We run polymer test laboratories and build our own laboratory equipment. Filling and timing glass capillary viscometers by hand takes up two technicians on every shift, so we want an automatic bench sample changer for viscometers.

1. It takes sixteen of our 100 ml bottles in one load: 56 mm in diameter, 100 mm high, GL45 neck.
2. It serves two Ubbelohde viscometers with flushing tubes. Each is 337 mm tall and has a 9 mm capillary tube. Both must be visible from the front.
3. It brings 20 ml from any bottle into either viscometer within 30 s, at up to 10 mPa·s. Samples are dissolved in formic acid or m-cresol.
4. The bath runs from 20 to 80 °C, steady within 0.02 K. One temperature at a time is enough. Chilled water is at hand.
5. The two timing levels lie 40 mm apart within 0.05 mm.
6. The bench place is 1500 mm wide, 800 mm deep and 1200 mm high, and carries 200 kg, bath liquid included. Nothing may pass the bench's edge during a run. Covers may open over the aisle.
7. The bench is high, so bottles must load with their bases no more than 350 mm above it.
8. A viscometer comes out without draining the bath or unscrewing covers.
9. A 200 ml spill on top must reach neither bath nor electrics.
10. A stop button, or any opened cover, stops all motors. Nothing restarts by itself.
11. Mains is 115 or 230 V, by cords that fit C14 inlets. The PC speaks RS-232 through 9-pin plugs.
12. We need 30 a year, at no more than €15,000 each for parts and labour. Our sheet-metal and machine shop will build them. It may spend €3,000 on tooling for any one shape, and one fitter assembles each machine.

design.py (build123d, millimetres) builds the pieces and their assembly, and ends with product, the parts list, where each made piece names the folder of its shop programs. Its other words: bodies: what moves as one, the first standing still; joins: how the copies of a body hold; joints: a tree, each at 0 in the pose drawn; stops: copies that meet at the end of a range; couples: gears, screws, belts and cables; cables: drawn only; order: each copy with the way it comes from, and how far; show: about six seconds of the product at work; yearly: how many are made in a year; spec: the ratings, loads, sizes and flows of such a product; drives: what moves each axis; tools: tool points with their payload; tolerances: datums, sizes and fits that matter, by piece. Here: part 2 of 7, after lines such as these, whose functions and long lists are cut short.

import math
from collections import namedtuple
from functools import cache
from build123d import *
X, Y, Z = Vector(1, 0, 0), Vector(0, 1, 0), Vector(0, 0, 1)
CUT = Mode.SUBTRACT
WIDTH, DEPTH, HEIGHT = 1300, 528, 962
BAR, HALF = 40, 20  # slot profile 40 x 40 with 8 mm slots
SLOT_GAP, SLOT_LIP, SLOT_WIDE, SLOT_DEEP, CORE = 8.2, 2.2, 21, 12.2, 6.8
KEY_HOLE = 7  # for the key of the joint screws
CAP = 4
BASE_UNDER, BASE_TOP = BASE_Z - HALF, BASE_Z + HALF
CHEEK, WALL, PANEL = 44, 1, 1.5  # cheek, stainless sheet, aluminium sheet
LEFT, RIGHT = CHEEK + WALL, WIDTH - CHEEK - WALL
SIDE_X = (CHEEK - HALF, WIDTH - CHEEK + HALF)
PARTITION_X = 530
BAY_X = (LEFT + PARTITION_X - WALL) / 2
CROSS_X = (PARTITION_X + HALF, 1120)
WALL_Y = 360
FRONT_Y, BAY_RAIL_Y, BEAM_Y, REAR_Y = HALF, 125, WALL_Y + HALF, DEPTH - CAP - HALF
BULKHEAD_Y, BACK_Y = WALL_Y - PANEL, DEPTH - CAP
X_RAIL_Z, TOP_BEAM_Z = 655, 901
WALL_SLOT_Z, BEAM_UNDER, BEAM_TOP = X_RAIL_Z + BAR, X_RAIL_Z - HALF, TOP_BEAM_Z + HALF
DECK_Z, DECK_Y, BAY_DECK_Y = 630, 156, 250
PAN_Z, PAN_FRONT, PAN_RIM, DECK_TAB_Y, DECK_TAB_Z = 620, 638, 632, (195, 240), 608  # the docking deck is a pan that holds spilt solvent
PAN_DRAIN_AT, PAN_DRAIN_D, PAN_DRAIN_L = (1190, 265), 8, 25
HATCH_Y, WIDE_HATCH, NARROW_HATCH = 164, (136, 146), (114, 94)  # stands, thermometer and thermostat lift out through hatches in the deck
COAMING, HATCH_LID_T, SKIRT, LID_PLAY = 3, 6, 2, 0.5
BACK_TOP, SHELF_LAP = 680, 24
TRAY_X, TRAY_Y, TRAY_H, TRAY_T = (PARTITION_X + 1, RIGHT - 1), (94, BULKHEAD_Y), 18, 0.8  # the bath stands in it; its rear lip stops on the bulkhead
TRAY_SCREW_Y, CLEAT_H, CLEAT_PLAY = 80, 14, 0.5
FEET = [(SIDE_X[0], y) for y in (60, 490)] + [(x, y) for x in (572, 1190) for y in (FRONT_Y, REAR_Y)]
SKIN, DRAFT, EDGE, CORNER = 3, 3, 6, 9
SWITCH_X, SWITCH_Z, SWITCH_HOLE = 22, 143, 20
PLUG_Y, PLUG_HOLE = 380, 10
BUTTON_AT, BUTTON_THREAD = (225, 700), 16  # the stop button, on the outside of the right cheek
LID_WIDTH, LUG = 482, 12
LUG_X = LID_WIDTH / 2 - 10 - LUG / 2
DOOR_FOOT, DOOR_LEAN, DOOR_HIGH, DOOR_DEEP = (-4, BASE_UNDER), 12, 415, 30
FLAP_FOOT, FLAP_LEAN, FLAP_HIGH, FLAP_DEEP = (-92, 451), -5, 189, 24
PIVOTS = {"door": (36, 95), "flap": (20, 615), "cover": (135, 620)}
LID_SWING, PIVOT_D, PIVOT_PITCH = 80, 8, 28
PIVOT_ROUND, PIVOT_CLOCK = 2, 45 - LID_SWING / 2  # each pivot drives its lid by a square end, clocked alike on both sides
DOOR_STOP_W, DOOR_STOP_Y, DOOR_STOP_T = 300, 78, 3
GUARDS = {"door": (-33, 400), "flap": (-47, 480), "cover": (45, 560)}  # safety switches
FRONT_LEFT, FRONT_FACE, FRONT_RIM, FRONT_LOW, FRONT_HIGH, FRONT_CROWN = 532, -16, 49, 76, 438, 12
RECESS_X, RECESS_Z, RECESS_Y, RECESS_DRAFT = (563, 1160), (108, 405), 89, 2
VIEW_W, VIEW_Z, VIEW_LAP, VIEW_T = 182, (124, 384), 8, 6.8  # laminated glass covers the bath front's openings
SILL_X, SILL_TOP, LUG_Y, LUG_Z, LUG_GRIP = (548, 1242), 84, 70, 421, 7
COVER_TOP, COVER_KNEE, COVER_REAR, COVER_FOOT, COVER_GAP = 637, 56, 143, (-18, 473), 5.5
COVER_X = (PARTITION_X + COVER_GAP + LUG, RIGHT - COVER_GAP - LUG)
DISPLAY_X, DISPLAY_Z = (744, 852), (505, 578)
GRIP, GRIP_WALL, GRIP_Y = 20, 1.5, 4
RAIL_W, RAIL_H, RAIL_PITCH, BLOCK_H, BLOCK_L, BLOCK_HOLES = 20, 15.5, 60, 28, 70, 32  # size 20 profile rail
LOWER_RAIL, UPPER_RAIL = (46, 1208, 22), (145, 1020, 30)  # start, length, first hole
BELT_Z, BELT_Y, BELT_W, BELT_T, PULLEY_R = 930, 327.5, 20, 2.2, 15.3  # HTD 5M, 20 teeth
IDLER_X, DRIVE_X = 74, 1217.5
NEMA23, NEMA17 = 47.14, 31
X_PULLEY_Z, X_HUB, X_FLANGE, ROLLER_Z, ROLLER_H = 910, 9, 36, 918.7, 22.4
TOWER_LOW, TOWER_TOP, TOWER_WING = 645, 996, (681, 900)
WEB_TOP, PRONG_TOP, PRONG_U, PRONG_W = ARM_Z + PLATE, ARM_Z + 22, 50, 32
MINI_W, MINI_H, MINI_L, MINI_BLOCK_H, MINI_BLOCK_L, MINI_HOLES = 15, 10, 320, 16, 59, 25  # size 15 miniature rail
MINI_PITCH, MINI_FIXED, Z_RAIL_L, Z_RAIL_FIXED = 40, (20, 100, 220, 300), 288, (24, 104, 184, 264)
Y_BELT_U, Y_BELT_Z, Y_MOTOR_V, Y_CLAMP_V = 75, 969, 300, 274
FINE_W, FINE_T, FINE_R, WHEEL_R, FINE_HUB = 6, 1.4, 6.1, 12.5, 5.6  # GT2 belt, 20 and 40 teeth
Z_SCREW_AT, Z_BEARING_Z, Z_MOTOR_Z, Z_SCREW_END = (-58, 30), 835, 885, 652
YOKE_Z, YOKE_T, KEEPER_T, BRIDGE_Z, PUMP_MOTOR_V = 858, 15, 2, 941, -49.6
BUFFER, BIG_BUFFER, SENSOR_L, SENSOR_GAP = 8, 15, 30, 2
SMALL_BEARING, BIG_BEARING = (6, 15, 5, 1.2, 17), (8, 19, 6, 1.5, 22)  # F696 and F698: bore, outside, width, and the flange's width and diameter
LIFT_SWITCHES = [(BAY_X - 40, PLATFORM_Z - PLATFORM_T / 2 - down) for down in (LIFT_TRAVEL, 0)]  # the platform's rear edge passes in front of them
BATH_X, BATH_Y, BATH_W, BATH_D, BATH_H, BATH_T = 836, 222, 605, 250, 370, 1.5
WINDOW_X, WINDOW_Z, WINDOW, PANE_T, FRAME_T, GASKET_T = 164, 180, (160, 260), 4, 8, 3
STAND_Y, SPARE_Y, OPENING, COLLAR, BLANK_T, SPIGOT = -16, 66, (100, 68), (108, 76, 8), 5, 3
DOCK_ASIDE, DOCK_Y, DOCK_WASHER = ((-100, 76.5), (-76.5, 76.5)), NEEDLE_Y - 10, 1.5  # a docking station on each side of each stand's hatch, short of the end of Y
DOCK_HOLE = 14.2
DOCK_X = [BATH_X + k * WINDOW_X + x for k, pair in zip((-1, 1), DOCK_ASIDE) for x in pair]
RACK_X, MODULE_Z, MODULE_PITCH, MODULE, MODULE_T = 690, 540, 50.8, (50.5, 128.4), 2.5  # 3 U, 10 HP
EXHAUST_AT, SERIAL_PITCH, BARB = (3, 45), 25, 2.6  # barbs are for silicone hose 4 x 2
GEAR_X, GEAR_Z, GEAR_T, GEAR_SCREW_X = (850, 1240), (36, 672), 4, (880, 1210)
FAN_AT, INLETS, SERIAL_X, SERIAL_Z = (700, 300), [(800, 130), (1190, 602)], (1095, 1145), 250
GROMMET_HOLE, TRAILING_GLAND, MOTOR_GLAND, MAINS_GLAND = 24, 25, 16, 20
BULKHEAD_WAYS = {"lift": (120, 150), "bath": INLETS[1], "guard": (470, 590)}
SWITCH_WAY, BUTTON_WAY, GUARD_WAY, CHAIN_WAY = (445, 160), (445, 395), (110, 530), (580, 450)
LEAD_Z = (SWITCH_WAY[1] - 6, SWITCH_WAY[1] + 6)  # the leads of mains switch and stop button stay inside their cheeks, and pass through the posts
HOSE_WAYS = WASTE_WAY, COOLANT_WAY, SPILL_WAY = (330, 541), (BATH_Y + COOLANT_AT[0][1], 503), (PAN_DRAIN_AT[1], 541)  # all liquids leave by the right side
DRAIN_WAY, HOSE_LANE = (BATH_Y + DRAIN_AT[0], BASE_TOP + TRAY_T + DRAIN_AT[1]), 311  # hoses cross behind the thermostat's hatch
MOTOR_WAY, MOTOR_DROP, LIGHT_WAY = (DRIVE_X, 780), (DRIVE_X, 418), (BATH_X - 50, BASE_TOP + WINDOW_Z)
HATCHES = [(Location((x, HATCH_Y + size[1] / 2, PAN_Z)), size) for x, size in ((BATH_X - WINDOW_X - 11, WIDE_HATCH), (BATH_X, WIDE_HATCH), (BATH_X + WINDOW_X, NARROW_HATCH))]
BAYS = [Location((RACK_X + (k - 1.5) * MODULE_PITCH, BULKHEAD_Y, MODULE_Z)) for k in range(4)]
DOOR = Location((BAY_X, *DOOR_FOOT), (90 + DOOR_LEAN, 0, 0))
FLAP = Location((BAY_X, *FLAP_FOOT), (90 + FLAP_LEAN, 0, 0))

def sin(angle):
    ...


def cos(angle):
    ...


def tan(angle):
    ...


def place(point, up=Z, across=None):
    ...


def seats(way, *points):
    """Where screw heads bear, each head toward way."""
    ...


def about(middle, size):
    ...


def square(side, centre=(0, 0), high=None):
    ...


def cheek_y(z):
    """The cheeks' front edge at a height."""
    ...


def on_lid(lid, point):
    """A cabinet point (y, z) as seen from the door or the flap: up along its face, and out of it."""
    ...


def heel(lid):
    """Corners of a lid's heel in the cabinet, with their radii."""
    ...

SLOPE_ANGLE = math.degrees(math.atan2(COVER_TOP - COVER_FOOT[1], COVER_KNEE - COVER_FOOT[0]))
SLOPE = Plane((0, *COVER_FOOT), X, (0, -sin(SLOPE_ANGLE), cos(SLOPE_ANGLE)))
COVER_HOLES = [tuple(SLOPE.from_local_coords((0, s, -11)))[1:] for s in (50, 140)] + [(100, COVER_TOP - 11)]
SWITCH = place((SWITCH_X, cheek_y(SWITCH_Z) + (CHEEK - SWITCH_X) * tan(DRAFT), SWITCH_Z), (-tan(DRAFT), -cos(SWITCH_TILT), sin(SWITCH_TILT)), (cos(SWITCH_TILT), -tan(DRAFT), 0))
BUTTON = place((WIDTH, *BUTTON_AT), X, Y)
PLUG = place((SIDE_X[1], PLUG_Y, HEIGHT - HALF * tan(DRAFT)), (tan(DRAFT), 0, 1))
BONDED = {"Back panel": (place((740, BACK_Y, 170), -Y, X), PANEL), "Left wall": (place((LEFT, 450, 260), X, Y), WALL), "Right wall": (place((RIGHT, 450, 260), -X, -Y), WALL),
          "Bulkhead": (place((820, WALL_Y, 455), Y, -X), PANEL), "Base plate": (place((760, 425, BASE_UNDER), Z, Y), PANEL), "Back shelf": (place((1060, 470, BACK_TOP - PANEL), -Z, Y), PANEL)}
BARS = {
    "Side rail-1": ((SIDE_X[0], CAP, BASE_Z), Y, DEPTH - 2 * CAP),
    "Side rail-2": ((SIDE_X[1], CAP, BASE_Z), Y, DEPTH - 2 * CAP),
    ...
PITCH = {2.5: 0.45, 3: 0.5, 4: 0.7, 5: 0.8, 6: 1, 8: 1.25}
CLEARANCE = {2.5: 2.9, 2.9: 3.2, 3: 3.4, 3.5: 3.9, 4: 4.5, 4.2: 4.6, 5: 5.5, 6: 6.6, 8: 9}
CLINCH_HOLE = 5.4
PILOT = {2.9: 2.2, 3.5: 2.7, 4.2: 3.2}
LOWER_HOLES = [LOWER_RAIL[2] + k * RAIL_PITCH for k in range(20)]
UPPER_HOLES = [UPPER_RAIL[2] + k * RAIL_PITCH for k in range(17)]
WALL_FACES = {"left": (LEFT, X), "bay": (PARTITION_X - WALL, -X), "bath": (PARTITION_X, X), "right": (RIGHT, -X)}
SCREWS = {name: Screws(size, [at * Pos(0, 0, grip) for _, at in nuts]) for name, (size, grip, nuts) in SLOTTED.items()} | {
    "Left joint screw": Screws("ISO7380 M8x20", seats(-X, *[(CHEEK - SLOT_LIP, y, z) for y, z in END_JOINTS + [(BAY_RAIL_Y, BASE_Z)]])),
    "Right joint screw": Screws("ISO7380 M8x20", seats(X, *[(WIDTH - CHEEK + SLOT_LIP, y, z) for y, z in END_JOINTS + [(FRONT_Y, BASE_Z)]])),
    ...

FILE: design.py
# Washers under the heads of screws: what is bought, outside, bore and thickness.
WASHERS = {
    "Carriage": ("lock washer DIN 7980 M5", 8.8, 5.1, 1.6),
    "Tube": ("wide washer DIN 9021 M4", 12, 4.3, 1),
    "Earth": ("serrated washer DIN 6798 M4", 8, 4.3, 0.8),
    **dict.fromkeys(("Y motor", "Piston motor", "Slide"), ("wide washer DIN 9021 M3", 9, 3.2, 0.8)),
}
WASHED = {f"{name} screw": f"{name} washer" for name in WASHERS}


# ---------------------------------------------------------------- features, used inside BuildPart
def at_x(x):
    return Plane.YZ.offset(x)


def at_y(y):
    """Drawn in x and z; it is extruded toward the front."""
    return Plane.XZ.offset(-y)


def at_z(z):
    return Plane.XY.offset(z)


def outline(plane, *corners):
    """A polygon; a corner's third number is its radius."""
    with BuildSketch(plane) as sketch:
        Polygon(*[c[:2] for c in corners], align=None)
        for corner in (c for c in corners if len(c) > 2 and c[2]):
            fillet(sketch.vertices().sort_by_distance(corner[:2])[0], corner[2])
    return sketch.sketch


def prism(plane, depth, *corners, mode=Mode.ADD):
    extrude(outline(plane, *corners), depth, dir=plane.z_dir, mode=mode)


def slab(plane, depth, across, high, radius=0, mode=Mode.ADD):
    """A rectangle between two pairs of limits, extruded."""
    prism(plane, depth, *[(across[i], high[k], radius) for i, k in ((0, 0), (1, 0), (1, 1), (0, 1))], mode=mode)


def block(xs, ys, zs, mode=Mode.ADD):
    with Locations((sum(xs) / 2, sum(ys) / 2, sum(zs) / 2)):
        Box(abs(xs[1] - xs[0]), abs(ys[1] - ys[0]), abs(zs[1] - zs[0]), mode=mode)


def pin(d, low, high, *places, mode=Mode.ADD):
    """Cylinders along each place's z, or along the piece's own."""
    with Locations(*(places or [(0, 0, 0)])), Locations((0, 0, (low + high) / 2)):
        Cylinder(d / 2, high - low, mode=mode)


def bore(d, low, high, *places):
    pin(d, low, high, *places, mode=CUT)


def lead_in(d, *places, size=0.4):
    """The chamfer at the mouths of bores."""
    with Locations(*places), Locations((0, 0, -size / 2)):
        Cone(d / 2, d / 2 + size, size, mode=CUT)


def turned(*points):
    """A section of (radius, z) revolved about z."""
    revolve(outline(Plane.XZ, *points), Axis.Z)


def hexagon(flats, low, high, mode=Mode.ADD):
    prism(at_z(low), high - low, *[(flats / 2 / cos(30) * cos(a), flats / 2 / cos(30) * sin(a)) for a in range(0, 360, 60)], mode=mode)


def folded(plane, depth, t, *points, radius=None):
    """Sheet t thick that lies to the left of a line of points, bent at each corner."""
    line, radius = [Vector(p) for p in points], radius or t
    lefts = [Z.cross(b - a).normalized() for a, b in zip(line, line[1:])]
    near, far = [], []
    for k, p in enumerate(line):
        before, after = lefts[max(k - 1, 0)], lefts[min(k, len(lefts) - 1)]
        q, turn = p + (before + after) * (t / (1 + before.dot(after))), before.cross(after).Z
        near.append((p.X, p.Y, 0 if abs(turn) < 1e-6 else radius + t * (turn > 0)))
        far.append((q.X, q.Y, 0 if abs(turn) < 1e-6 else radius + t * (turn < 0)))
    prism(plane, depth, *near, *far[::-1])


def screw_size(size):
    kind, numbers = size.split()
    return kind, *map(float, numbers.lstrip("M").split("x"))


def clearance(*names):
    """Through holes, countersunk where the screw is, for the screws named."""
    for name in names:
        kind, d, length = screw_size(SCREWS[name].size)
        bore(CLEARANCE[d], -length, 0, *SCREWS[name].seats)
        if kind == "ISO10642":
            lead_in(CLEARANCE[d], *SCREWS[name].seats, size=1.12 * d - CLEARANCE[d] / 2)


def tapped(*names, beyond=None):
    """Tapped holes, or pilots for tapping screws, that run on past the screws' tips."""
    for name in names:
        kind, d, length = screw_size(SCREWS[name].size)
        bore(PILOT[d] if kind == "TAPPING" else d, -length - (beyond or (1.5 if kind == "TAPPING" else 3.5 * PITCH[d])), 0, *SCREWS[name].seats)


# ---------------------------------------------------------------- frame
def bar_section(cells):
    """The slot profile's outline and its hollows, for one cell of 40 x 40 or two above each other."""
    reach = HALF * (cells - 1)
    notch = [(SLOT_GAP / 2, 0), (SLOT_GAP / 2, SLOT_LIP), (SLOT_WIDE / 2, SLOT_LIP), (SLOT_WIDE / 2, SLOT_DEEP - 4), (SLOT_WIDE / 2 - 4, SLOT_DEEP)]
    notch = [(-s, d) for s, d in notch] + notch[::-1]
    rim, hollows = [], []
    for turn in (0, 90, 180, 270):
        out, half = (HALF, HALF + reach) if turn % 180 == 0 else (HALF + reach, HALF)
        middles = sorted({HALF - half, half - HALF})
        side = [(out, 1 - half), *[(out - d, m + s) for m in middles for s, d in notch], (out, half - 1)]
        rim += [(round(a * cos(turn) - b * sin(turn), 3), round(a * sin(turn) + b * cos(turn), 3)) for a, b in side]
    for i, k in square(2):
        hollows.append([(i * a, k * (reach + b)) for a, b in ((12.3, 12.3), (18.3, 12.3), (18.3, 18.3), (12.3, 18.3))])
    if cells == 2:
        waist = [(6, 12.2), (11, 7.7), (18.2, 7.7)]
        right = waist + [(a, -b) for a, b in waist[::-1]]
        hollows.append(right + [(-a, b) for a, b in right[::-1]])
    return rim, hollows, sorted({-reach, reach})


def bar(name, ends=(), across_x=(), across_y=(), cells=1):
    """A profile along z: M8 in the core at the ends named, and key holes across it at the lengths given."""
    length = BARS[name][2]
    rim, hollows, cores = bar_section(cells)
    with BuildPart() as part:
        with BuildSketch():
            Polygon(*rim, align=None)
            for hollow in hollows:
                add(outline(Plane.XY, *hollow), mode=CUT)
            with Locations(*[(0, y) for y in cores]):
                Circle(CORE / 2, mode=CUT)
        extrude(amount=length)
        for end in ends:
            bore(8, -22, 0, *seats(Z if end else -Z, *[(0, y, length * end) for y in cores]))
        for way, lengths in ((X, across_x), (Y, across_y)):
            if lengths:
                bore(KEY_HOLE, -BAR, BAR, *seats(way, *[(0, 0, s) for s in lengths]))
    return part.part


def make_side_rail():
    return bar("Side rail-1", across_x=[BEAM_Y - CAP], across_y=[y - CAP for y in (FRONT_Y, BAY_RAIL_Y, BEAM_Y, REAR_Y)])


def make_post():
    return bar("Post-1", [0], across_x=[z - BASE_TOP for z in (X_RAIL_Z, WALL_SLOT_Z, TOP_BEAM_Z)], across_y=[z - BASE_TOP for z in LEAD_Z])


def make_inner_post():
    return bar("Inner post-1", [0, 1])


def make_cross_rail():
    return bar("Cross rail-1", [0, 1], across_y=[BAY_RAIL_Y - BAR])


def make_long_rail():
    return bar("Long rail-1", [0, 1], [x - LEFT for x in GEAR_SCREW_X])


def make_middle_rail():
    return bar("Middle rail-1", [0, 1], [x - LEFT for x in CROSS_X], [x - LEFT for x in (BAY_X, CROSS_X[0])])


def make_front_rail():
    return bar("Front rail-1", [1], [x - PARTITION_X for x in CROSS_X])


def make_bay_rail():
    return bar("Bay rail-1", [0, 1])


def make_x_beam():
    return bar("X beam-1", [0, 1], across_y=[x - LEFT for x in (BAY_X, CROSS_X[0])], cells=2)


def slot_bar(length, holes):
    with BuildPart() as part:
        block((0, length), about(0, 16), (-SLOT_LIP - 6, -SLOT_LIP))
        bore(5, -SLOT_DEEP, 0, *[(x, 0) for x in holes])
    return part.part


def make_lower_slot_bar():
    return slot_bar(LOWER_RAIL[1], LOWER_HOLES)


def make_upper_slot_bar():
    return slot_bar(UPPER_RAIL[1], UPPER_HOLES[::2])


@cache
def make_slot_nut(d):
    with BuildPart() as part:
        block(about(0, 18), about(0, 16), (-SLOT_LIP - 6, -SLOT_LIP))
        block(about(0, 18), about(0, 7.8), (-SLOT_LIP, -0.6))
        bore(d, -SLOT_DEEP, 0)
    return part.part


def make_end_cap():
    with BuildPart() as part:
        slab(at_z(0), CAP, about(0, BAR), about(0, BAR), 2)
        pin(CORE + 0.08, -10, 0)
    return part.part


def make_foot_pad():
    with BuildPart() as part:
        turned((0, 0), (20, 0, 1), (20, 5, 2), (11, 14, 3), (0, 14))
        bore(10, 6, 14)
    return part.part


def make_foot_stud():
    with BuildPart() as part:
        pin(10, 6, 14)
        hexagon(12, 14, 19)
        pin(8, 19, BASE_UNDER + 10)
    return part.part


# ---------------------------------------------------------------- sheet panels
def wall_holes(face):
    """Holes that a wall has for what hangs on the face named."""
    x, way = WALL_FACES[face]
    for name in ("Pivot screw", "Guard screw", "Lid stop screw", "Deck screw", "Bay deck screw"):
        here = [s for s in SCREWS[name].seats if abs(s.position.X - x + way.X * WALL) < 0.01]
        if here:
            bore(CLEARANCE[screw_size(SCREWS[name].size)[1]], -WALL, 0, *here)
    if face in ("bath", "right"):
        bore(CLINCH_HOLE, -WALL, 0, place((x, LUG_Y, LUG_Z), way))


def earth_hole(name):
    at, t = BONDED[name]
    bore(CLINCH_HOLE, -t, 0, at)


BAY_EDGE = [(-2, 596, 5), (-56, 578, 5), (-72, FRONT_HIGH), (4, BASE_UNDER)]  # behind the flap's and the door's returns


def side_wall(x, step_z, *lower):
    """The sheet that closes a cheek: its upper edge follows the cheek's arc down to step_z."""
    top, middle = HEIGHT - 2, (HEIGHT + step_z) / 2
    with BuildSketch(at_x(x)) as sketch:
        with BuildLine():
            Polyline((cheek_y(step_z) + 1, step_z), *lower, (BACK_Y, BASE_UNDER), (BACK_Y, top), (cheek_y(top) + 3, top))
            ThreePointArc((cheek_y(top) + 3, top), (cheek_y(middle) + 1, middle), (cheek_y(step_z) + 1, step_z))
        make_face()
    extrude(sketch.sketch, WALL, dir=X)


def make_left_wall():
    with BuildPart() as part:
        side_wall(CHEEK, COVER_TOP, (BAY_EDGE[0][0], COVER_TOP), *[p[:2] for p in BAY_EDGE])
        clearance("Left joint screw", "Cheek screw", "Bulkhead screw")
        wall_holes("left")
        bore(MAINS_GLAND + 0.4, -WALL, 0, place((LEFT, *SWITCH_WAY), X))
        earth_hole("Left wall")
    return part.part


def make_right_wall():
    with BuildPart() as part:
        side_wall(RIGHT, FRONT_HIGH + 22, (FRONT_RIM + 2, FRONT_HIGH + 14), (FRONT_RIM + 2, BASE_TOP), (0, BASE_TOP), (0, BASE_UNDER))
        clearance("Right joint screw", "Cheek screw", "Bulkhead screw")
        wall_holes("right")
        bore(GROMMET_HOLE, 0, WALL, *seats(X, *[(RIGHT, *at) for at in (*HOSE_WAYS, BUTTON_WAY)]))
        bore(18.3, 0, WALL, place((RIGHT, *DRAIN_WAY), X))
        earth_hole("Right wall")
    return part.part


def make_partition():
    x = PARTITION_X - WALL
    with BuildPart() as part:
        prism(at_x(x), WALL, (BAY_EDGE[0][0], DECK_Z, 3), *BAY_EDGE, (BULKHEAD_Y - 4, BASE_UNDER), (BULKHEAD_Y - 4, DECK_Z))
        folded(at_z(BASE_TOP + TRAY_H + 4), DECK_Z - BASE_TOP - TRAY_H - 34, WALL, (PARTITION_X + 33, BULKHEAD_Y), (x, BULKHEAD_Y), (x, BULKHEAD_Y - 10))
        clearance("Bay joint screw", "Partition screw", "Bulkhead screw")
        wall_holes("bay")
        wall_holes("bath")
        bore(GROMMET_HOLE, -WALL, 0, place((PARTITION_X, *GUARD_WAY), X))
    return part.part


def make_rear_wall():
    with BuildPart() as part:
        slab(at_y(WALL_Y), WALL, (LEFT + 0.5, RIGHT - 0.5), (TOWER_WING[0], BEAM_TOP - 0.5), 2)
        clearance("Wall screw")
        bore(GROMMET_HOLE, -WALL, 0, place((MOTOR_WAY[0], WALL_Y, MOTOR_WAY[1]), Y))
    return part.part


def make_bulkhead():
    with BuildPart() as part:
        folded(at_z(BASE_TOP + 1), BEAM_UNDER - BASE_TOP - 2, PANEL, (LEFT, WALL_Y + 35), (LEFT, BULKHEAD_Y), (RIGHT, BULKHEAD_Y), (RIGHT, WALL_Y + 35))
        slab(at_y(WALL_Y), PANEL, about(RACK_X, 4 * MODULE_PITCH), about(MODULE_Z, 112), 1, CUT)
        clearance("Bulkhead screw", "Spine screw", "Subrack screw", "Port block screw", "Backlight screw", "Deck rim screw")
        bore(CLEARANCE[2.5], -10, 0, *[bay * s for bay in BAYS for s in SCREWS["Module screw"].seats])
        bore(GROMMET_HOLE, -PANEL, 0, *seats(Y, *[(x, WALL_Y, z) for x, z in BULKHEAD_WAYS.values()]))
        bore(12, -PANEL, 0, *seats(Y, *[(x, WALL_Y, z) for x, z in (LIGHT_WAY, *LIFT_SWITCHES)]))
        earth_hole("Bulkhead")
    return part.part


def make_base_plate():
    with BuildPart() as part:
        prism(at_z(BASE_UNDER - PANEL), PANEL, (LEFT, BACK_Y, 3), (LEFT, BAY_RAIL_Y - HALF, 3), (PARTITION_X, BAY_RAIL_Y - HALF, 3), (PARTITION_X, 3, 3),
              (SIDE_X[1] + 14, 3, 3), (SIDE_X[1] + 14, BAR - 2, 3), (RIGHT, BAR - 2, 3), (RIGHT, BACK_Y, 3))
        clearance("Base screw")
        bore(20, 0, BASE_UNDER, *FEET[2:])
        earth_hole("Base plate")
    return part.part


def make_back_shelf():
    """It stays on with the cables in their glands when the back panel comes off."""
    front = WALL_Y + BAR + PANEL
    with BuildPart() as part:
        folded(at_x(LEFT + 0.5), RIGHT - LEFT - 1, PANEL, (BACK_Y, BACK_TOP - SHELF_LAP), (BACK_Y, BACK_TOP), (front, BACK_TOP), (front, WALL_SLOT_Z + 15))
        clearance("Shelf screw")
        bore(CLINCH_HOLE, -2 * PANEL, 0, *SCREWS["Panel screw"].seats)
        for thread, at in ((TRAILING_GLAND, CHAIN_WAY), (MOTOR_GLAND, MOTOR_DROP)):
            bore(thread + 0.4, BACK_TOP - PANEL, BACK_TOP, at)
        earth_hole("Back shelf")
    return part.part


def serial_cut_out(face, t):
    """For a D-sub 9 that is mounted from the front, with a notch for each jack post."""
    with BuildSketch(face) as cut_out:
        RectangleRounded(20.5, 11.4, 2)
        SlotOverall(SERIAL_PITCH + 3.2, 3.2)
    extrude(cut_out.sketch, -t, mode=CUT)


def make_back_panel():
    rear = BACK_Y + PANEL
    with BuildPart() as part:
        slab(at_y(rear), PANEL, (LEFT + 0.5, RIGHT - 0.5), (BASE_UNDER + 2, BACK_TOP - 2), 3)
        clearance("Back screw", "Panel screw", "Fan screw", "Socket screw")
        earth_hole("Back panel")
        with BuildSketch(at_y(rear)):
            for k in range(-5, 6):
                with Locations((FAN_AT[0], FAN_AT[1] + k * 10)):
                    SlotOverall(2 * round(math.sqrt(57**2 - (k * 10) ** 2)), 6)
            with Locations((1000, 580)), GridLocations(110, 12, 3, 5):
                SlotOverall(90, 6)
            with Locations(*INLETS):
                RectangleRounded(27.5, 31.5, 2)  # IEC 60320 C14 inlet with fuse drawer
        extrude(amount=PANEL, mode=CUT)
        for x in SERIAL_X:
            serial_cut_out(Plane((x, rear, SERIAL_Z), X, Y), PANEL)
    return part.part


def hatch_shape(plane, depth, size, beyond=0, mode=Mode.ADD):
    """A hatch's opening, or what lies round it at a distance."""
    slab(plane, depth, about(0, size[0] + 2 * beyond), about(0, size[1] + 2 * beyond), 4 + beyond, mode)


def make_docking_deck(dock_hole=DOCK_HOLE):
    """The pan's floor with its front and rear rims; the ends, the coamings and the drain are welded to it."""
    under = PAN_Z - WALL
    with BuildPart() as part:
        folded(at_x(PARTITION_X + WALL), RIGHT - PARTITION_X - 2 * WALL, WALL, (DECK_Y, PAN_FRONT), (DECK_Y, under), (BULKHEAD_Y, under), (BULKHEAD_Y, PAN_RIM))
        for at, size in HATCHES:
            hatch_shape(Plane(at), -WALL, size, mode=CUT)
        tapped("Deck rim screw")
        bore(dock_hole, under, PAN_Z, *[(x, DOCK_Y) for x in DOCK_X])
        bore(PAN_DRAIN_D, under, PAN_Z, PAN_DRAIN_AT)
    return part.part


def make_deck_end():
    """Closes the pan; its tab takes the screws below the floor."""
    under, front, rear = PAN_Z - WALL, DECK_TAB_Y[0] - 10, DECK_TAB_Y[1] + 10
    with BuildPart() as part:
        prism(at_x(0), WALL, (DECK_Y, PAN_RIM), (DECK_Y, under, 2 * WALL), (front, under, 2), (front, DECK_TAB_Z - 8, 3), (rear, DECK_TAB_Z - 8, 3), (rear, under, 2), (BULKHEAD_Y, under, 2 * WALL), (BULKHEAD_Y, PAN_RIM))
        bore(PILOT[3.5], 0, WALL, *seats(X, *[(0, y, DECK_TAB_Z) for y in DECK_TAB_Y]))
    return part.part


def coaming(size):
    """A raised edge that keeps spills out of a hatch."""
    with BuildPart() as part:
        hatch_shape(at_z(0), COAMING, size, COAMING)
        hatch_shape(at_z(0), COAMING, size, mode=CUT)
    return part.part


def make_coaming():
    return coaming(NARROW_HATCH)


def make_wide_coaming():
    return coaming(WIDE_HATCH)


def hatch_lid(size):
    """It lies on the coaming, sheds drips outside it, and lifts off by its rim."""
    with BuildPart() as part:
        hatch_shape(at_z(LID_PLAY), HATCH_LID_T, size, COAMING + LID_PLAY + SKIRT)
        hatch_shape(at_z(0), COAMING, size, COAMING + LID_PLAY, CUT)
    return part.part


def make_hatch_lid():
    return hatch_lid(NARROW_HATCH)


def make_wide_hatch_lid():
    return hatch_lid(WIDE_HATCH)


def make_deck_drain():
    """A stub for the spill hose, flush with the pan's floor."""
    with BuildPart() as part:
        pin(PAN_DRAIN_D, -PAN_DRAIN_L, 0)
        bore(PAN_DRAIN_D - 2, -PAN_DRAIN_L, 0)
    return part.part


def make_bay_deck():
    left, right = LEFT, PARTITION_X - WALL
    with BuildPart() as part:
        folded(at_x(left + 5), right - left - 10, PANEL, (BULKHEAD_Y - 1, DECK_Z), (BAY_DECK_Y, DECK_Z), (BAY_DECK_Y, DECK_Z - 12))
        folded(at_y(BULKHEAD_Y - 7), BULKHEAD_Y - BAY_DECK_Y - 13, PANEL, (right, DECK_Z - 24), (right, DECK_Z), (left, DECK_Z), (left, DECK_Z - 24))
        tapped("Bay deck screw")
    return part.part


def spigot(opening, radius):
    """Under a lid, 0.5 clear all round in its opening."""
    slab(at_z(-SPIGOT), SPIGOT, about(0, opening[0] - 1), about(0, opening[1] - 1), radius)


TRAY_SECTION = [(TRAY_Y[0], BASE_TOP + TRAY_H, 0), (TRAY_Y[0], BASE_TOP, 1 + TRAY_T), (TRAY_Y[1], BASE_TOP, 1 + TRAY_T), (TRAY_Y[1], BASE_TOP + TRAY_H, 0)]


def make_drip_tray():
    with BuildPart() as part:
        folded(at_x(TRAY_X[0] + TRAY_T), TRAY_X[1] - TRAY_X[0] - 2 * TRAY_T, TRAY_T, *[corner[:2] for corner in TRAY_SECTION], radius=1)
    return part.part


def make_tray_end():
    with BuildPart() as part:
        prism(at_x(0), TRAY_T, *TRAY_SECTION)
    return part.part


def make_tray_lug():
    """Welded to the tray's front lip and screwed to a cross rail."""
    with BuildPart() as part:
        folded(at_x(-12), 24, PANEL, (TRAY_SCREW_Y - 10, BASE_TOP), (TRAY_Y[0], BASE_TOP), (TRAY_Y[0], BASE_TOP + TRAY_H - 2))
        bore(CLEARANCE[5], BASE_TOP, BASE_TOP + PANEL, (0, TRAY_SCREW_Y))
    return part.part


def make_tray_cleat():
    """Welded to the tray's floor. It stands inside one end of the bath's jacket, and places it both ways."""
    x, half, lead = BATH_W / 2 - WALL - CLEAT_PLAY, BATH_D / 2 - WALL - CLEAT_PLAY, 5
    with BuildPart() as part:
        folded(at_y(half), 2 * half, WALL, (x - 15, 0), (x, 0), (x, CLEAT_H))
        for k in (-1, 1):
            prism(at_x(x - WALL), WALL, (k * half, CLEAT_H - lead), (k * half, CLEAT_H), (k * (half - lead), CLEAT_H), mode=CUT)
    return part.part


# ---------------------------------------------------------------- formed covers
def drawn(rim, depth, inset=0, beyond=0):
    """The solid that a formed shell's face encloses, from its rim along the pull: inset inside the outer face, and run on beyond the rim."""
    grow = beyond * tan(DRAFT) - inset / cos(DRAFT)
    face = rim.faces()[0]
    pull = face.normal_at()
    start = Face(face.outer_wire().offset_2d(grow)) if grow else face
    start = start if start.normal_at().dot(pull) > 0 else -start
    with BuildPart() as part:
        extrude(start.translate(-pull * beyond), depth - inset + beyond, taper=DRAFT)
        fillet(part.faces().sort_by(Axis((0, 0, 0), pull))[-1].edges(), EDGE - inset)
    return part.part


def cheek_rim(side):
    """A cheek's rim, run on below the base's top; the right one is cut back behind the bath front."""
    low = BASE_TOP - 30
    knee = low if side < 0 else FRONT_HIGH + 26
    foot = [] if side < 0 else [(cheek_y(knee) + 2, low)]
    with BuildSketch() as sketch:
        with BuildLine():
            Polyline((cheek_y(knee), knee), *foot, (DEPTH, low), (DEPTH, HEIGHT), (cheek_y(HEIGHT), HEIGHT))
            ThreePointArc((cheek_y(HEIGHT), HEIGHT), (cheek_y(700), 700), (cheek_y(knee), knee))
        make_face()
        fillet(sketch.vertices().filter_by(lambda v: abs(v.Y - knee) > 1 or side < 0), CORNER)
        if side > 0:
            fillet(sketch.vertices().sort_by_distance((cheek_y(knee), knee))[0], 60)
    face = at_x(WIDTH / 2 + side * (WIDTH / 2 - CHEEK)) * sketch.face()
    return face if face.normal_at().X * side > 0 else -face


def cheek(side):
    add(drawn(cheek_rim(side), CHEEK))
    add(drawn(cheek_rim(side), CHEEK, SKIN, 1), mode=CUT)
    block((-1, WIDTH + 1), (-50, DEPTH + 50), (0, BASE_TOP + 0.3), CUT)
    block((CHEEK - 0.3, WIDTH - CHEEK + 0.3), (-50, DEPTH + 50), (0, HEIGHT + 10), CUT)  # rim and foot stand clear of wall and base


def make_left_cheek():
    with BuildPart() as part:
        cheek(-1)
        bore(SWITCH_HOLE, -SKIN - 2, 1, SWITCH)
    return part.part


def make_right_cheek():
    with BuildPart() as part:
        cheek(1)
        bore(PLUG_HOLE, -SKIN - 2, 1, PLUG)
        bore(25, -SKIN - 2, 1, *seats(X, *[(WIDTH, *at) for at in (*HOSE_WAYS, DRAIN_WAY)]))
        bore(BUTTON_THREAD + 0.2, -SKIN - 2, 1, BUTTON)
    return part.part


def make_cheek_boss():
    with BuildPart() as part:
        turned((0, 0), (9.5, 0), (10, 0.5), (10, CHEEK - SKIN - 0.5), (9.5, CHEEK - SKIN), (0, CHEEK - SKIN))
        bore(PILOT[4.2], 0, 14)
    return part.part


def make_switch_plate():
    with BuildPart() as part:
        slab(at_z(0), WALL, about(0, 29), about(0, 55), 2)
        bore(SWITCH_HOLE + 1, 0, WALL)
    return part.part


def make_mains_switch():
    with BuildPart() as part:
        turned((0, WALL), (SWITCH_HOLE / 2 - 0.1, WALL), (SWITCH_HOLE / 2 - 0.1, -SKIN - 0.1), (SWITCH_HOLE / 2 + 0.4, -SKIN - 0.1), (SWITCH_HOLE / 2 - 0.4, -SKIN - 5), (SWITCH_HOLE / 2 - 0.4, -20), (0, -20))
        slab(at_z(WALL), 2, about(0, 25), about(0, 33), 2)
        prism(at_x(-9), 18, (-12, WALL + 2), (12, WALL + 2), (12, WALL + 6.5), (0, WALL + 3.5), (-12, WALL + 3))
        for x, y in square(10):
            block(about(x, 0.8), about(y, 4.8), (-28, -20))
    return part.part


def make_cheek_plug():
    with BuildPart() as part:
        turned((0, 10), (7, 10, 1.5), (7, 0), (PLUG_HOLE / 2, 0), (PLUG_HOLE / 2, -SKIN - 0.4), (PLUG_HOLE / 2 + 0.4, -SKIN - 0.4), (PLUG_HOLE / 2 - 0.4, -8), (0, -8))
    return part.part


def make_stop_button():
    """A mushroom that latches when it is struck; its contact opens. It bears on z = 0."""
    r = BUTTON_THREAD / 2
    with BuildPart() as part:
        turned((0, 20), (14.5, 20, 5), (14.5, 11), (8, 11), (8, 5), (11, 5), (11, 0), (r, 0), (r, -12), (r - 1, -12), (r - 1, -28), (0, -28))
    return part.part


def lid_rim(high, deep):
    """The rim of the door or the flap, whose face lies at z = 0."""
    rim = outline(at_z(-deep), *[(i * LID_WIDTH / 2, y, CORNER) for i, y in ((-1, 0), (1, 0), (1, high), (-1, high))]).face()
    return rim if rim.normal_at().Z > 0 else -rim


def lid(high, deep):
    with BuildPart() as part:
        add(drawn(lid_rim(high, deep), deep))
        add(drawn(lid_rim(high, deep), deep, SKIN, 1), mode=CUT)
    return part.part


def make_door():
    return lid(DOOR_HIGH, DOOR_DEEP)


def make_flap():
    return lid(FLAP_HIGH, FLAP_DEEP)


def drive_square(plane, depth, side=PIVOT_D, mode=CUT):
    slab(plane, depth, about(0, side), about(0, side), PIVOT_ROUND, mode)


def pivot_socket(point, angle):
    """The square hole through a lug, turned about x from the piece's y."""
    drive_square(Plane(point, (0, cos(angle), sin(angle)), X), LUG)


def make_door_lug():
    y, z = on_lid(DOOR, PIVOTS["door"])
    with BuildPart() as part:
        prism(at_x(-LUG / 2), LUG, (y - 35, -SKIN), (y + 55, -SKIN), (y + 12, z - 12, 8), (y - 12, z - 12, 8))
        pivot_socket((-LUG / 2, y, z), PIVOT_CLOCK - DOOR_LEAN)
    return part.part

def make_door_stop():
    """The open door's foot bears up against it."""
    with BuildPart() as part:
        slab(at_z(BASE_TOP), DOOR_STOP_T, about(BAY_X, DOOR_STOP_W), (DOOR_STOP_Y, BAY_RAIL_Y + HALF), 6)
        clearance("Door stop screw")
    return part.part


def make_flap_ear():
    y, z = on_lid(FLAP, PIVOTS["flap"])
    top = FLAP_HIGH - 9
    with BuildPart() as part:
        prism(at_x(-LUG / 2), LUG, (50, -SKIN), (top, -SKIN), (top, -FLAP_DEEP - 3, 6), (top + 9, -FLAP_DEEP - 12, 6), (top + 12, z - 15, 10), (y - 24, z - 15, 10), (top - 58, -FLAP_DEEP - 6, 10), (50, -FLAP_DEEP + 6, 4))
        prism(at_x(-LUG / 2), LUG, *[(*on_lid(FLAP, corner[:2]), corner[2]) for corner in heel("flap")])
        pivot_socket((-LUG / 2, y, z), -PIVOT_CLOCK - FLAP_LEAN)
    return part.part


def tapering(near, far, limits, slopes, radius):
    """A rounded box from y = near to far whose sides (left, right, bottom, top) move out by slopes."""
    ends = []
    for y in (near, far):
        x0, x1, z0, z1 = (v + way * s * (y - near) for v, s, way in zip(limits, slopes, (-1, 1, -1, 1)))
        ends.append(outline(at_y(y), (x0, z0, radius), (x1, z0, radius), (x1, z1, radius), (x0, z1, radius)).face())
    return Solid.make_loft([end.outer_wire() for end in ends], ruled=True)


def front_body(inset, rear, edge=EDGE):
    """What the bath front's outer face (inset 0) or inner face encloses, back to y = rear."""
    face, side, crown = FRONT_FACE + inset, tan(DRAFT), tan(FRONT_CROWN)
    spread = (FRONT_RIM - FRONT_FACE) * side + inset * (1 - side)
    well = inset * (1 - tan(RECESS_DRAFT))
    with BuildPart() as recess:
        add(tapering(face - 5, RECESS_Y + inset, (RECESS_X[0] - well, RECESS_X[1] + well, RECESS_Z[0] - well, RECESS_Z[1] + well), [-tan(RECESS_DRAFT)] * 4, 5 + inset))
        fillet(recess.faces().sort_by(Axis.Y)[-1].edges(), 3 + inset)
    with BuildPart() as part:
        add(tapering(face, rear, (FRONT_LEFT + spread, WIDTH - spread, FRONT_LOW + inset * (1 / cos(DRAFT) - side), FRONT_HIGH - inset * (1 / cos(FRONT_CROWN) - crown)), (side, side, side, crown), CORNER - inset))
        add(recess.part, mode=CUT)
        fillet(part.faces().sort_by(Axis.Y)[0].edges(), edge - inset)
    return part.part


def make_bath_front():
    with BuildPart() as part:
        add(front_body(0, RECESS_Y + 20))
        add(front_body(SKIN, RECESS_Y + 21), mode=CUT)
        with BuildSketch(at_y(RECESS_Y + 25)):
            with Locations((sum(RECESS_X) / 2, sum(RECESS_Z) / 2)):
                Rectangle(2 * WIDTH, HEIGHT)
                Rectangle(RECESS_X[1] - RECESS_X[0] + 16, RECESS_Z[1] - RECESS_Z[0] + 16, mode=CUT)
        extrude(amount=RECESS_Y + 25 - FRONT_RIM, mode=CUT)
        block((SILL_X[0] - 3, SILL_X[1] + 3), (0, FRONT_RIM), (BASE_UNDER, SILL_TOP), CUT)
        for k in (-1, 1):
            slab(at_y(RECESS_Y + 5), 6, about(BATH_X + k * WINDOW_X, VIEW_W), VIEW_Z, 3.5, CUT)
        clearance("Front screw")
    return part.part


def make_front_glass():
    """Glued over an opening from the front, it keeps knocks off the bath's panes and a hot jet off people."""
    with BuildPart() as part:
        slab(at_y(RECESS_Y), VIEW_T, about(0, VIEW_W + 2 * VIEW_LAP), (VIEW_Z[0] - VIEW_LAP, VIEW_Z[1] + VIEW_LAP), 4)
    return part.part


def make_front_lug():
    with BuildPart() as part:
        prism(at_z(-10), 20, (12, FRONT_FACE + SKIN), (22, FRONT_FACE + SKIN), (22, 85, 2), (0, 85, 2), (0, FRONT_RIM + 4, 2), (12, FRONT_RIM + 4, 4))
        bore(CLEARANCE[4], 0, LUG_GRIP, place((0, LUG_Y, 0), X))
        bore(8, LUG_GRIP, 22, place((0, LUG_Y, 0), X))
    return part.part


def sill_section():
    under = [(y, FRONT_LOW + SKIN / cos(DRAFT) + (FRONT_FACE - y) * tan(DRAFT)) for y in (-9.5, 1)]
    return [*under, (1, BASE_TOP), (34, BASE_TOP), (34, SILL_TOP), (-9.5, SILL_TOP)]


def make_sill():
    with BuildPart() as part:
        prism(at_x(SILL_X[0]), SILL_X[1] - SILL_X[0], *sill_section())
        clearance("Sill screw")
        tapped("Front screw")
    return part.part


# ---------------------------------------------------------------- bath cover, pivots and switches
def make_bath_cover():
    left, right = COVER_X
    with BuildPart() as part:
        folded(at_x(left + 3), right - left - 6, WALL, (COVER_REAR, COVER_TOP), (COVER_KNEE, COVER_TOP), COVER_FOOT, (GRIP_Y + 10, COVER_FOOT[1]))
        for plane, start, long in ((SLOPE, 30, 130), (at_z(COVER_TOP), COVER_KNEE + 24, 45)):
            across = Plane(plane.from_local_coords((0, start + long, 0)), X, -plane.y_dir)
            folded(across, long, WALL, (right, -19), (right, 0), (left, 0), (left, -19))
        slab(SLOPE, -WALL, DISPLAY_X, [(z - COVER_FOOT[1]) / sin(SLOPE_ANGLE) for z in DISPLAY_Z], 1, CUT)
        clearance("Cover end screw")
        bore(CLINCH_HOLE, -GRIP - 3, 0, *SCREWS["Grip screw"].seats)
    return part.part


def make_display_window():
    """Glued in behind the cover's opening, it keeps spills out."""
    low, high = [(z - COVER_FOOT[1]) / sin(SLOPE_ANGLE) for z in DISPLAY_Z]
    with BuildPart() as part:
        slab(SLOPE.offset(-WALL), -3, (DISPLAY_X[0] - VIEW_LAP, DISPLAY_X[1] + VIEW_LAP), (low - VIEW_LAP, high + VIEW_LAP), 3)
    return part.part


def make_cover_end():
    (y, z), proud = PIVOTS["cover"], 2
    with BuildPart() as part:
        prism(at_x(0), LUG, (COVER_FOOT[0] - proud, COVER_FOOT[1] + 0.5, 2), (16, COVER_FOOT[1] + 0.5, 4), (85, z - 17, 12), (y + 17, z - 17, 16), (y + 17, COVER_TOP + 1, 16), (COVER_KNEE - proud, COVER_TOP + 1, 3))
        prism(at_x(0), LUG, *heel("cover"))
        pivot_socket((0, y, z), -PIVOT_CLOCK)
        bore(PILOT[3.5], 0, LUG, *seats(X, *[(0, *at) for at in COVER_HOLES]))
        bore(6.1, 0, LUG, place((0, *GUARDS["cover"]), X))
    return part.part


def box_tube(plane, length, deep, high, wall):
    slab(plane, length, about(0, deep), about(0, high), 1)
    slab(plane, length, about(0, deep - 2 * wall), about(0, high - 2 * wall), mode=CUT)


def make_grip_bar():
    with BuildPart() as part:
        box_tube(Plane((COVER_X[0], GRIP_Y, COVER_FOOT[1] - GRIP / 2), Y, X), COVER_X[1] - COVER_X[0], GRIP, GRIP, GRIP_WALL)
        clearance("Grip screw")
    return part.part


def make_grip_cap():
    with BuildPart() as part:
        slab(at_z(0), LUG, about(0, GRIP), about(0, GRIP), 2)
        block(*[about(0, GRIP - 2 * GRIP_WALL + 0.06)] * 2, (-12, 0))
    return part.part


def sector(radius, start, end, low, high, mode=Mode.ADD):
    revolve(outline(Plane((0, 0, 0), (cos(start), sin(start), 0), (sin(start), -cos(start), 0)), (0, low), (radius, low), (radius, high), (0, high)), Axis.Z, end - start, mode=mode)


def make_pivot_housing():
    with BuildPart() as part:
        with BuildSketch():
            SlotOverall(PIVOT_PITCH + 12, 16)
        extrude(amount=5)
        bore(PIVOT_D + 0.06, 1, 5)
        sector(6.6, -15, LID_SWING + 15, 1, 4, CUT)
        bore(3, 0, 5, (-PIVOT_PITCH / 2, 0), (PIVOT_PITCH / 2, 0))
    return part.part


def make_pivot_shaft():
    with BuildPart() as part:
        pin(PIVOT_D, 1.03, COVER_GAP)
        drive_square(at_z(COVER_GAP).rotated((0, 0, PIVOT_CLOCK)), BAY_X - LEFT - LUG_X + LUG / 2 - COVER_GAP, PIVOT_D + 0.06, Mode.ADD)
        chamfer(part.faces().sort_by(Axis.Z)[-1].edges(), 0.5)
        sector(6.5, -15, 15, 1.03, 3.97)
    return part.part


def make_guard_switch():
    with BuildPart() as part:
        slab(at_z(0), 5, about(0, 13), about(0, 24), 2)
        bore(3, 0, 5, (0, -8), (0, 8))
    return part.part


def make_guard_magnet():
    with BuildPart() as part:
        slab(at_z(-SKIN - 46), 46, about(0, LUG), about(0, 20), 2)
    return part.part


def make_disc_magnet():
    with BuildPart() as part:
        pin(6, 0, 3)
    return part.part


def make_lid_buffer():
    with BuildPart() as part:
        turned((2, 0), (BIG_BUFFER / 2, 0), (BIG_BUFFER / 2, BIG_BUFFER, 0.5), (0, BIG_BUFFER), (0, 6), (2, 6))
    return part.part


def make_grommet():
    with BuildPart() as part:
        r = GROMMET_HOLE / 2
        turned((r - 3, -2), (r, -2), (r + 1, 0), (r, 0), (r, PANEL), (r + 3, PANEL), (r + 3, PANEL + 1.4, 1), (r - 3, PANEL + 1.4))
    return part.part


def make_gland(thread, flats, high, inside):
    """Its insert, which grips each cable, is not drawn."""
    with BuildPart() as part:
        turned((0, -8), (thread / 2, -8), (thread / 2, 7), (flats / 2, 7), (flats / 2, high, 4), (0, high))
        hexagon(flats, 0, 4)
        bore(inside, -8, high)
    return part.part


# ---------------------------------------------------------------- standard and bought machine parts
@cache
def make_screw(size):
    kind, d, length = screw_size(size)
    key = {2.5: 2, 3: 2.5, 4: 3, 5: 4, 6: 5, 8: 6}.get(d, 2)
    shank = [(0, -length), (0.4 * d, -length), (d / 2, 0.1 * d - length)]
    with BuildPart() as part:
        if kind == "ISO4762":
            head = {3: 5.5, 4: 7, 5: 8.5, 6: 10}[d] / 2
            turned(*shank, (d / 2, 0), (head, 0), (head, 0.9 * d), (head - 0.1 * d, d), (0, d))
            hexagon(key, 0.45 * d, d, CUT)
        elif kind == "ISO7380":
            head = (14 if d == 8 else 1.9 * d) / 2
            turned(*shank, (d / 2, 0), (head, 0), (head, 0.25 * d, 0.16 * d), (0.42 * d, 0.55 * d), (0, 0.55 * d))
            hexagon(0.62 * d, 0.15 * d, d, CUT)
        elif kind == "ISO10642":
            turned(*shank, (d / 2, -0.62 * d), (1.12 * d, 0), (0, 0))
            hexagon(0.62 * d, -0.4 * d, 0, CUT)
        elif kind == "ISO4026":
            turned(*shank, (d / 2, 0), (0, 0))
            hexagon(d / 2, -0.5 * d, 0, CUT)
        else:
            tip = [(0, -length), (0.1 * d, -length), (d / 2, 0.8 * d - length)] if kind == "TAPPING" else shank
            turned(*tip, (d / 2, 0), (0.94 * d, 0), (0.94 * d, 0.8 * d, 0.4 * d), (0, 0.8 * d))
            for xs, ys in ((d, 0.2 * d), (0.2 * d, d)):
                block(about(0, xs), about(0, ys), (0.35 * d, d), CUT)
    return part.part


@cache
def make_nut(d, flats, high):
    with BuildPart() as part:
        hexagon(flats, 0, high)
        bore(d, 0, high)
    return part.part


@cache
def make_ring(outside, inside, high):
    """A washer, spacer or bush."""
    with BuildPart() as part:
        pin(outside, 0, high)
        bore(inside, 0, high)
    return part.part


def make_clinch_nut():
    with BuildPart() as part:
        turned((2, -0.9), (2.7, -0.9), (2.7, 0), (3.95, 0), (3.95, 2), (2, 2))
    return part.part


@cache
def make_o_ring(inside, cord):
    with BuildPart() as part:
        Torus((inside + cord) / 2, cord / 2)
    return part.part


@cache
def make_inner_ring(size):
    """A flanged ball bearing's rings: the flange lies above z = 0, the rest below."""
    inside, _, wide, flange, _ = size
    with BuildPart() as part:
        pin(inside + 3, flange - wide, flange)
        bore(inside, flange - wide, flange)
    return part.part


@cache
def make_outer_ring(size):
    inside, outside, wide, flange, rim = size
    r = inside / 2 + 1.53
    with BuildPart() as part:
        turned((r, flange - wide + 0.4), (outside / 2 - 1.5, flange - wide + 0.4), (outside / 2 - 1.5, flange - wide), (outside / 2, flange - wide), (outside / 2, 0),
               (rim / 2, 0), (rim / 2, flange), (outside / 2 - 1.5, flange), (outside / 2 - 1.5, flange - 0.4), (r, flange - 0.4))
    return part.part


@cache
def make_buffer(d, thread):
    with BuildPart() as part:
        turned((0, d), (d / 2, d, 0.5), (d / 2, 0), (thread / 2, 0), (thread / 2, -2 * thread), (0, -2 * thread))
    return part.part


def make_sensor():
    """Inductive switch M8x1: its face is at z = 0."""
    with BuildPart() as part:
        turned((0, 0), (4, 0), (4, -SENSOR_L), (2.5, -SENSOR_L), (2.5, -SENSOR_L - 2), (0, -SENSOR_L - 2))
    return part.part


def rail_section(wide, high, grow=0):
    """A ball rail with a raceway in each flank."""
    half = [(wide / 2 + grow, 0), (wide / 2 + grow, 0.5 * high - grow), (wide / 2 - 1.5 + grow, 0.62 * high), (wide / 2 + grow, 0.78 * high + grow), (wide / 2 + grow, high + grow)]
    return half + [(-y, z) for y, z in half[::-1]]


def x_rail(length, holes):
    with BuildPart() as part:
        prism(at_x(0), length, *rail_section(RAIL_W, RAIL_H))
        bore(6, 0, RAIL_H, *[(x, 0) for x in holes])
        bore(9.5, 7, RAIL_H, *[(x, 0) for x in holes])
    return part.part


def make_lower_rail():
    return x_rail(LOWER_RAIL[1], LOWER_HOLES)


def make_upper_rail():
    return x_rail(UPPER_RAIL[1], UPPER_HOLES)


def guide_block(long, wide, low, high, rail, holes, thread, deep):
    with BuildPart() as part:
        block(about(0, long - 20), about(0, wide), (low, high))
        block(about(0, long), about(0, wide - 1), (low, high - 1))
        prism(at_x(-long / 2), long, *rail_section(*rail, 0.04), mode=CUT)
        bore(thread, high - deep, high, *square(holes))
    return part.part


def make_x_block():
    return guide_block(BLOCK_L, 42, 6, BLOCK_H, (RAIL_W, RAIL_H), BLOCK_HOLES, 5, 7)


def make_mini_block():
    return guide_block(MINI_BLOCK_L, PRONG_W, 4, MINI_BLOCK_H, (MINI_W, MINI_H), MINI_HOLES, 3, 4)


def make_mini_rail(length, first):
    with BuildPart() as part:
        prism(at_x(0), length, *rail_section(MINI_W, MINI_H))
        for x, way in ((0, 1), (length, -1)):  # lead-in for the blocks
            for k in (-1, 1):
                prism(at_z(0), MINI_H, (x, k * (MINI_W / 2 - 0.8)), (x + way * 1.5, k * MINI_W / 2), (x, k * MINI_W / 2), mode=CUT)
        bore(4, 0, 9, *[(x, 0) for x in range(first, length, MINI_PITCH)])
    return part.part


def octagon(side, corner, low, high):
    a, b = side / 2, side / 2 - corner
    prism(at_z(low), high - low, (a, -b), (a, b), (b, a), (-b, a), (-a, b), (-a, -b), (-b, -a), (b, -a))


def flat(d, low, high):
    """The flat of a shaft, toward +x."""
    block((d / 2 - (1 if d > 10 else 0.5), d), about(0, d), (low, high), CUT)


def make_stepper_stator():
    """NEMA 17 flange."""
    with BuildPart() as part:
        octagon(42, 4, -8, 0)
        octagon(41.6, 6, -31, -8)
        octagon(42, 4, -40, -31)
        pin(22, 0, 2)
        block(about(0, 16), (-26, -21), (-40, -32))
        bore(26, -33, -7)
        bore(5.06, -38, 2)
        bore(3, -4.5, 0, *square(NEMA17))
    return part.part


def make_stepper_rotor():
    with BuildPart() as part:
        pin(25.6, -32.95, -7.05)
        pin(5, -37.5, 24)
        flat(5, 6, 24)
    return part.part


def make_x_motor():
    """NEMA 23 flange: planetary gearbox, adapter, and stepper with encoder."""
    with BuildPart() as part:
        octagon(57, 3, -84, 0)
        octagon(56, 4, -102, -84)
        octagon(57, 3, -149, -102)
        for turn in (0, 90, 180, 270):
            with Locations(Rot(0, 0, turn)):
                for y in (-10, 10):
                    block((27.7, 29), about(y, 3), (-149, -14), CUT)
        pin(38, 0, 2)
        bore(30, -30, -6)
        bore(12.06, -6, 2)
        bore(5, -12, 0, *square(NEMA23))
    return part.part


def make_x_motor_shaft():
    with BuildPart() as part:
        pin(29.6, -29.95, -6.05)
        pin(12, -7, 32)
        flat(12, 3, 32)
    return part.part


def make_lift_motor():
    with BuildPart() as part:
        turned((0, -100), (19, -100, 2), (19, -38), (21, -38), (21, 0), (11, 0), (11, 2), (0, 2))
        bore(24, -24, -8)
        bore(8.06, -8, 2)
        bore(3, -6, 0, *square(25))
    return part.part


def make_lift_motor_shaft():
    with BuildPart() as part:
        pin(23.6, -23.95, -8.05)
        pin(8, -9, 28)
        flat(8, 10, 28)
    return part.part


def tooth_gaps(radius, teeth, low, wide):
    with BuildSketch(at_z(low)) as gaps, PolarLocations(radius, teeth):
        Circle(1.8 * radius / teeth)
    extrude(gaps.sketch, wide, mode=CUT)


def pulley(radius, teeth, wide, hub, hub_h, shaft, flange, thread):
    """A toothed pulley on z = 0: hub with its set screw toward +x, flange, teeth, flange."""
    low = hub_h + 0.5
    with BuildPart() as part:
        turned((shaft / 2, 0), (shaft / 2 + 1.5, 0), (shaft / 2 + 1.5, 0.3), (hub / 2, 0.3), (hub / 2, hub_h), (flange / 2, hub_h), (flange / 2, low), (radius, low), (radius, low + wide),
               (flange / 2, low + wide), (flange / 2, low + wide + 0.5), (shaft / 2, low + wide + 0.5))
        tooth_gaps(radius, teeth, low, wide)
        bore(thread, 0, hub / 2, place((0, 0, hub_h / 2), X))
    return part.part


def make_x_pulley():
    return pulley(PULLEY_R, 20, BELT_W + 1, 24, X_HUB, 12, X_FLANGE, 4)


def make_fine_pulley():
    return pulley(FINE_R, 20, FINE_W + 1, 13, FINE_HUB, 5, 16, 3)


def make_spindle_wheel():
    return pulley(WHEEL_R, 40, FINE_W + 1, 16, FINE_HUB, 6, 28, 3)


def belt(centres, first, second, wide, t):
    """A belt round two wheels, the first at the origin and the second along x. Only its back is drawn, without the teeth."""
    with BuildPart() as part:
        for more, mode in ((t, Mode.ADD), (0, CUT)):
            a, b = first + more, second + more
            s = (a - b) / centres
            c = math.sqrt(1 - s * s)
            with BuildSketch(at_z(-wide / 2)):
                with BuildLine():
                    ThreePointArc((a * s, a * c), (-a, 0), (a * s, -a * c))
                    Line((a * s, -a * c), (centres + b * s, -b * c))
                    ThreePointArc((centres + b * s, -b * c), (centres + b, 0), (centres + b * s, b * c))
                    Line((centres + b * s, b * c), (a * s, a * c))
                make_face()
            extrude(amount=wide, dir=Z, mode=mode)
    return part.part


def make_x_belt():
    """Cut from a roll: its two ends meet in the belt clamp, though it is drawn closed."""
    return belt(DRIVE_X - IDLER_X, PULLEY_R, PULLEY_R, BELT_W, BELT_T)


def make_y_belt():
    return belt(Y_MOTOR_V, FINE_R, FINE_R, FINE_W, FINE_T)


def make_piston_belt():
    return belt(-PUMP_MOTOR_V, FINE_R, WHEEL_R, FINE_W, FINE_T)


@cache
def make_shoulder_screw(d, length, thread):
    with BuildPart() as part:
        turned((0, -1.8 * thread), (thread / 2, -1.8 * thread), (thread / 2, 0), (d / 2, 0), (d / 2, length), (d / 2 + 2, length), (d / 2 + 2, length + 4), (0, length + 4))
        hexagon(d / 2, length + 1.5, length + 4, CUT)
    return part.part


def make_y_idler():
    """Its two ball bearings are drawn as a plain bore."""
    with BuildPart() as part:
        turned((2.53, 0), (8, 0), (8, 1), (FINE_R, 1), (FINE_R, 7.9), (8, 7.9), (8, 8.9), (2.53, 8.9))
    return part.part


def lead_screw(d, thread, journal, long, end, lock, flat_at):
    """Trapezoidal screw below z = 0. Above it the journal, whose last part is threaded for the lock nut; end is the diameter and the length beyond that, which the nut slips over."""
    (tip, more), r = end, journal / 2
    beyond = [(tip / 2, long), (tip / 2, long + more - 0.4), (tip / 2 - 0.4, long + more), (0, long + more)] if more else [(0, long)]
    with BuildPart() as part:
        turned((0, -thread), (d / 2 - 1, -thread), (d / 2, 1 - thread), (d / 2, -0.6), (r + 1.4, 0), (r, 0), (r, long - 0.4), (r - 0.4, long), *beyond)
        flat(tip, *flat_at)
        if lock:
            pin(journal, -thread - lock, -thread)
    return part.part


def make_z_screw():
    return lead_screw(10, Z_BEARING_Z - SMALL_BEARING[3] - Z_SCREW_END, 6, 16.5, (4, 8.7), 0, (17.5, 25.2))


def make_piston_spindle():
    return lead_screw(10, BRIDGE_Z - SMALL_BEARING[3] - YOKE_Z - 4, 6, 31, (6, 0), 0, (12.6, 18))
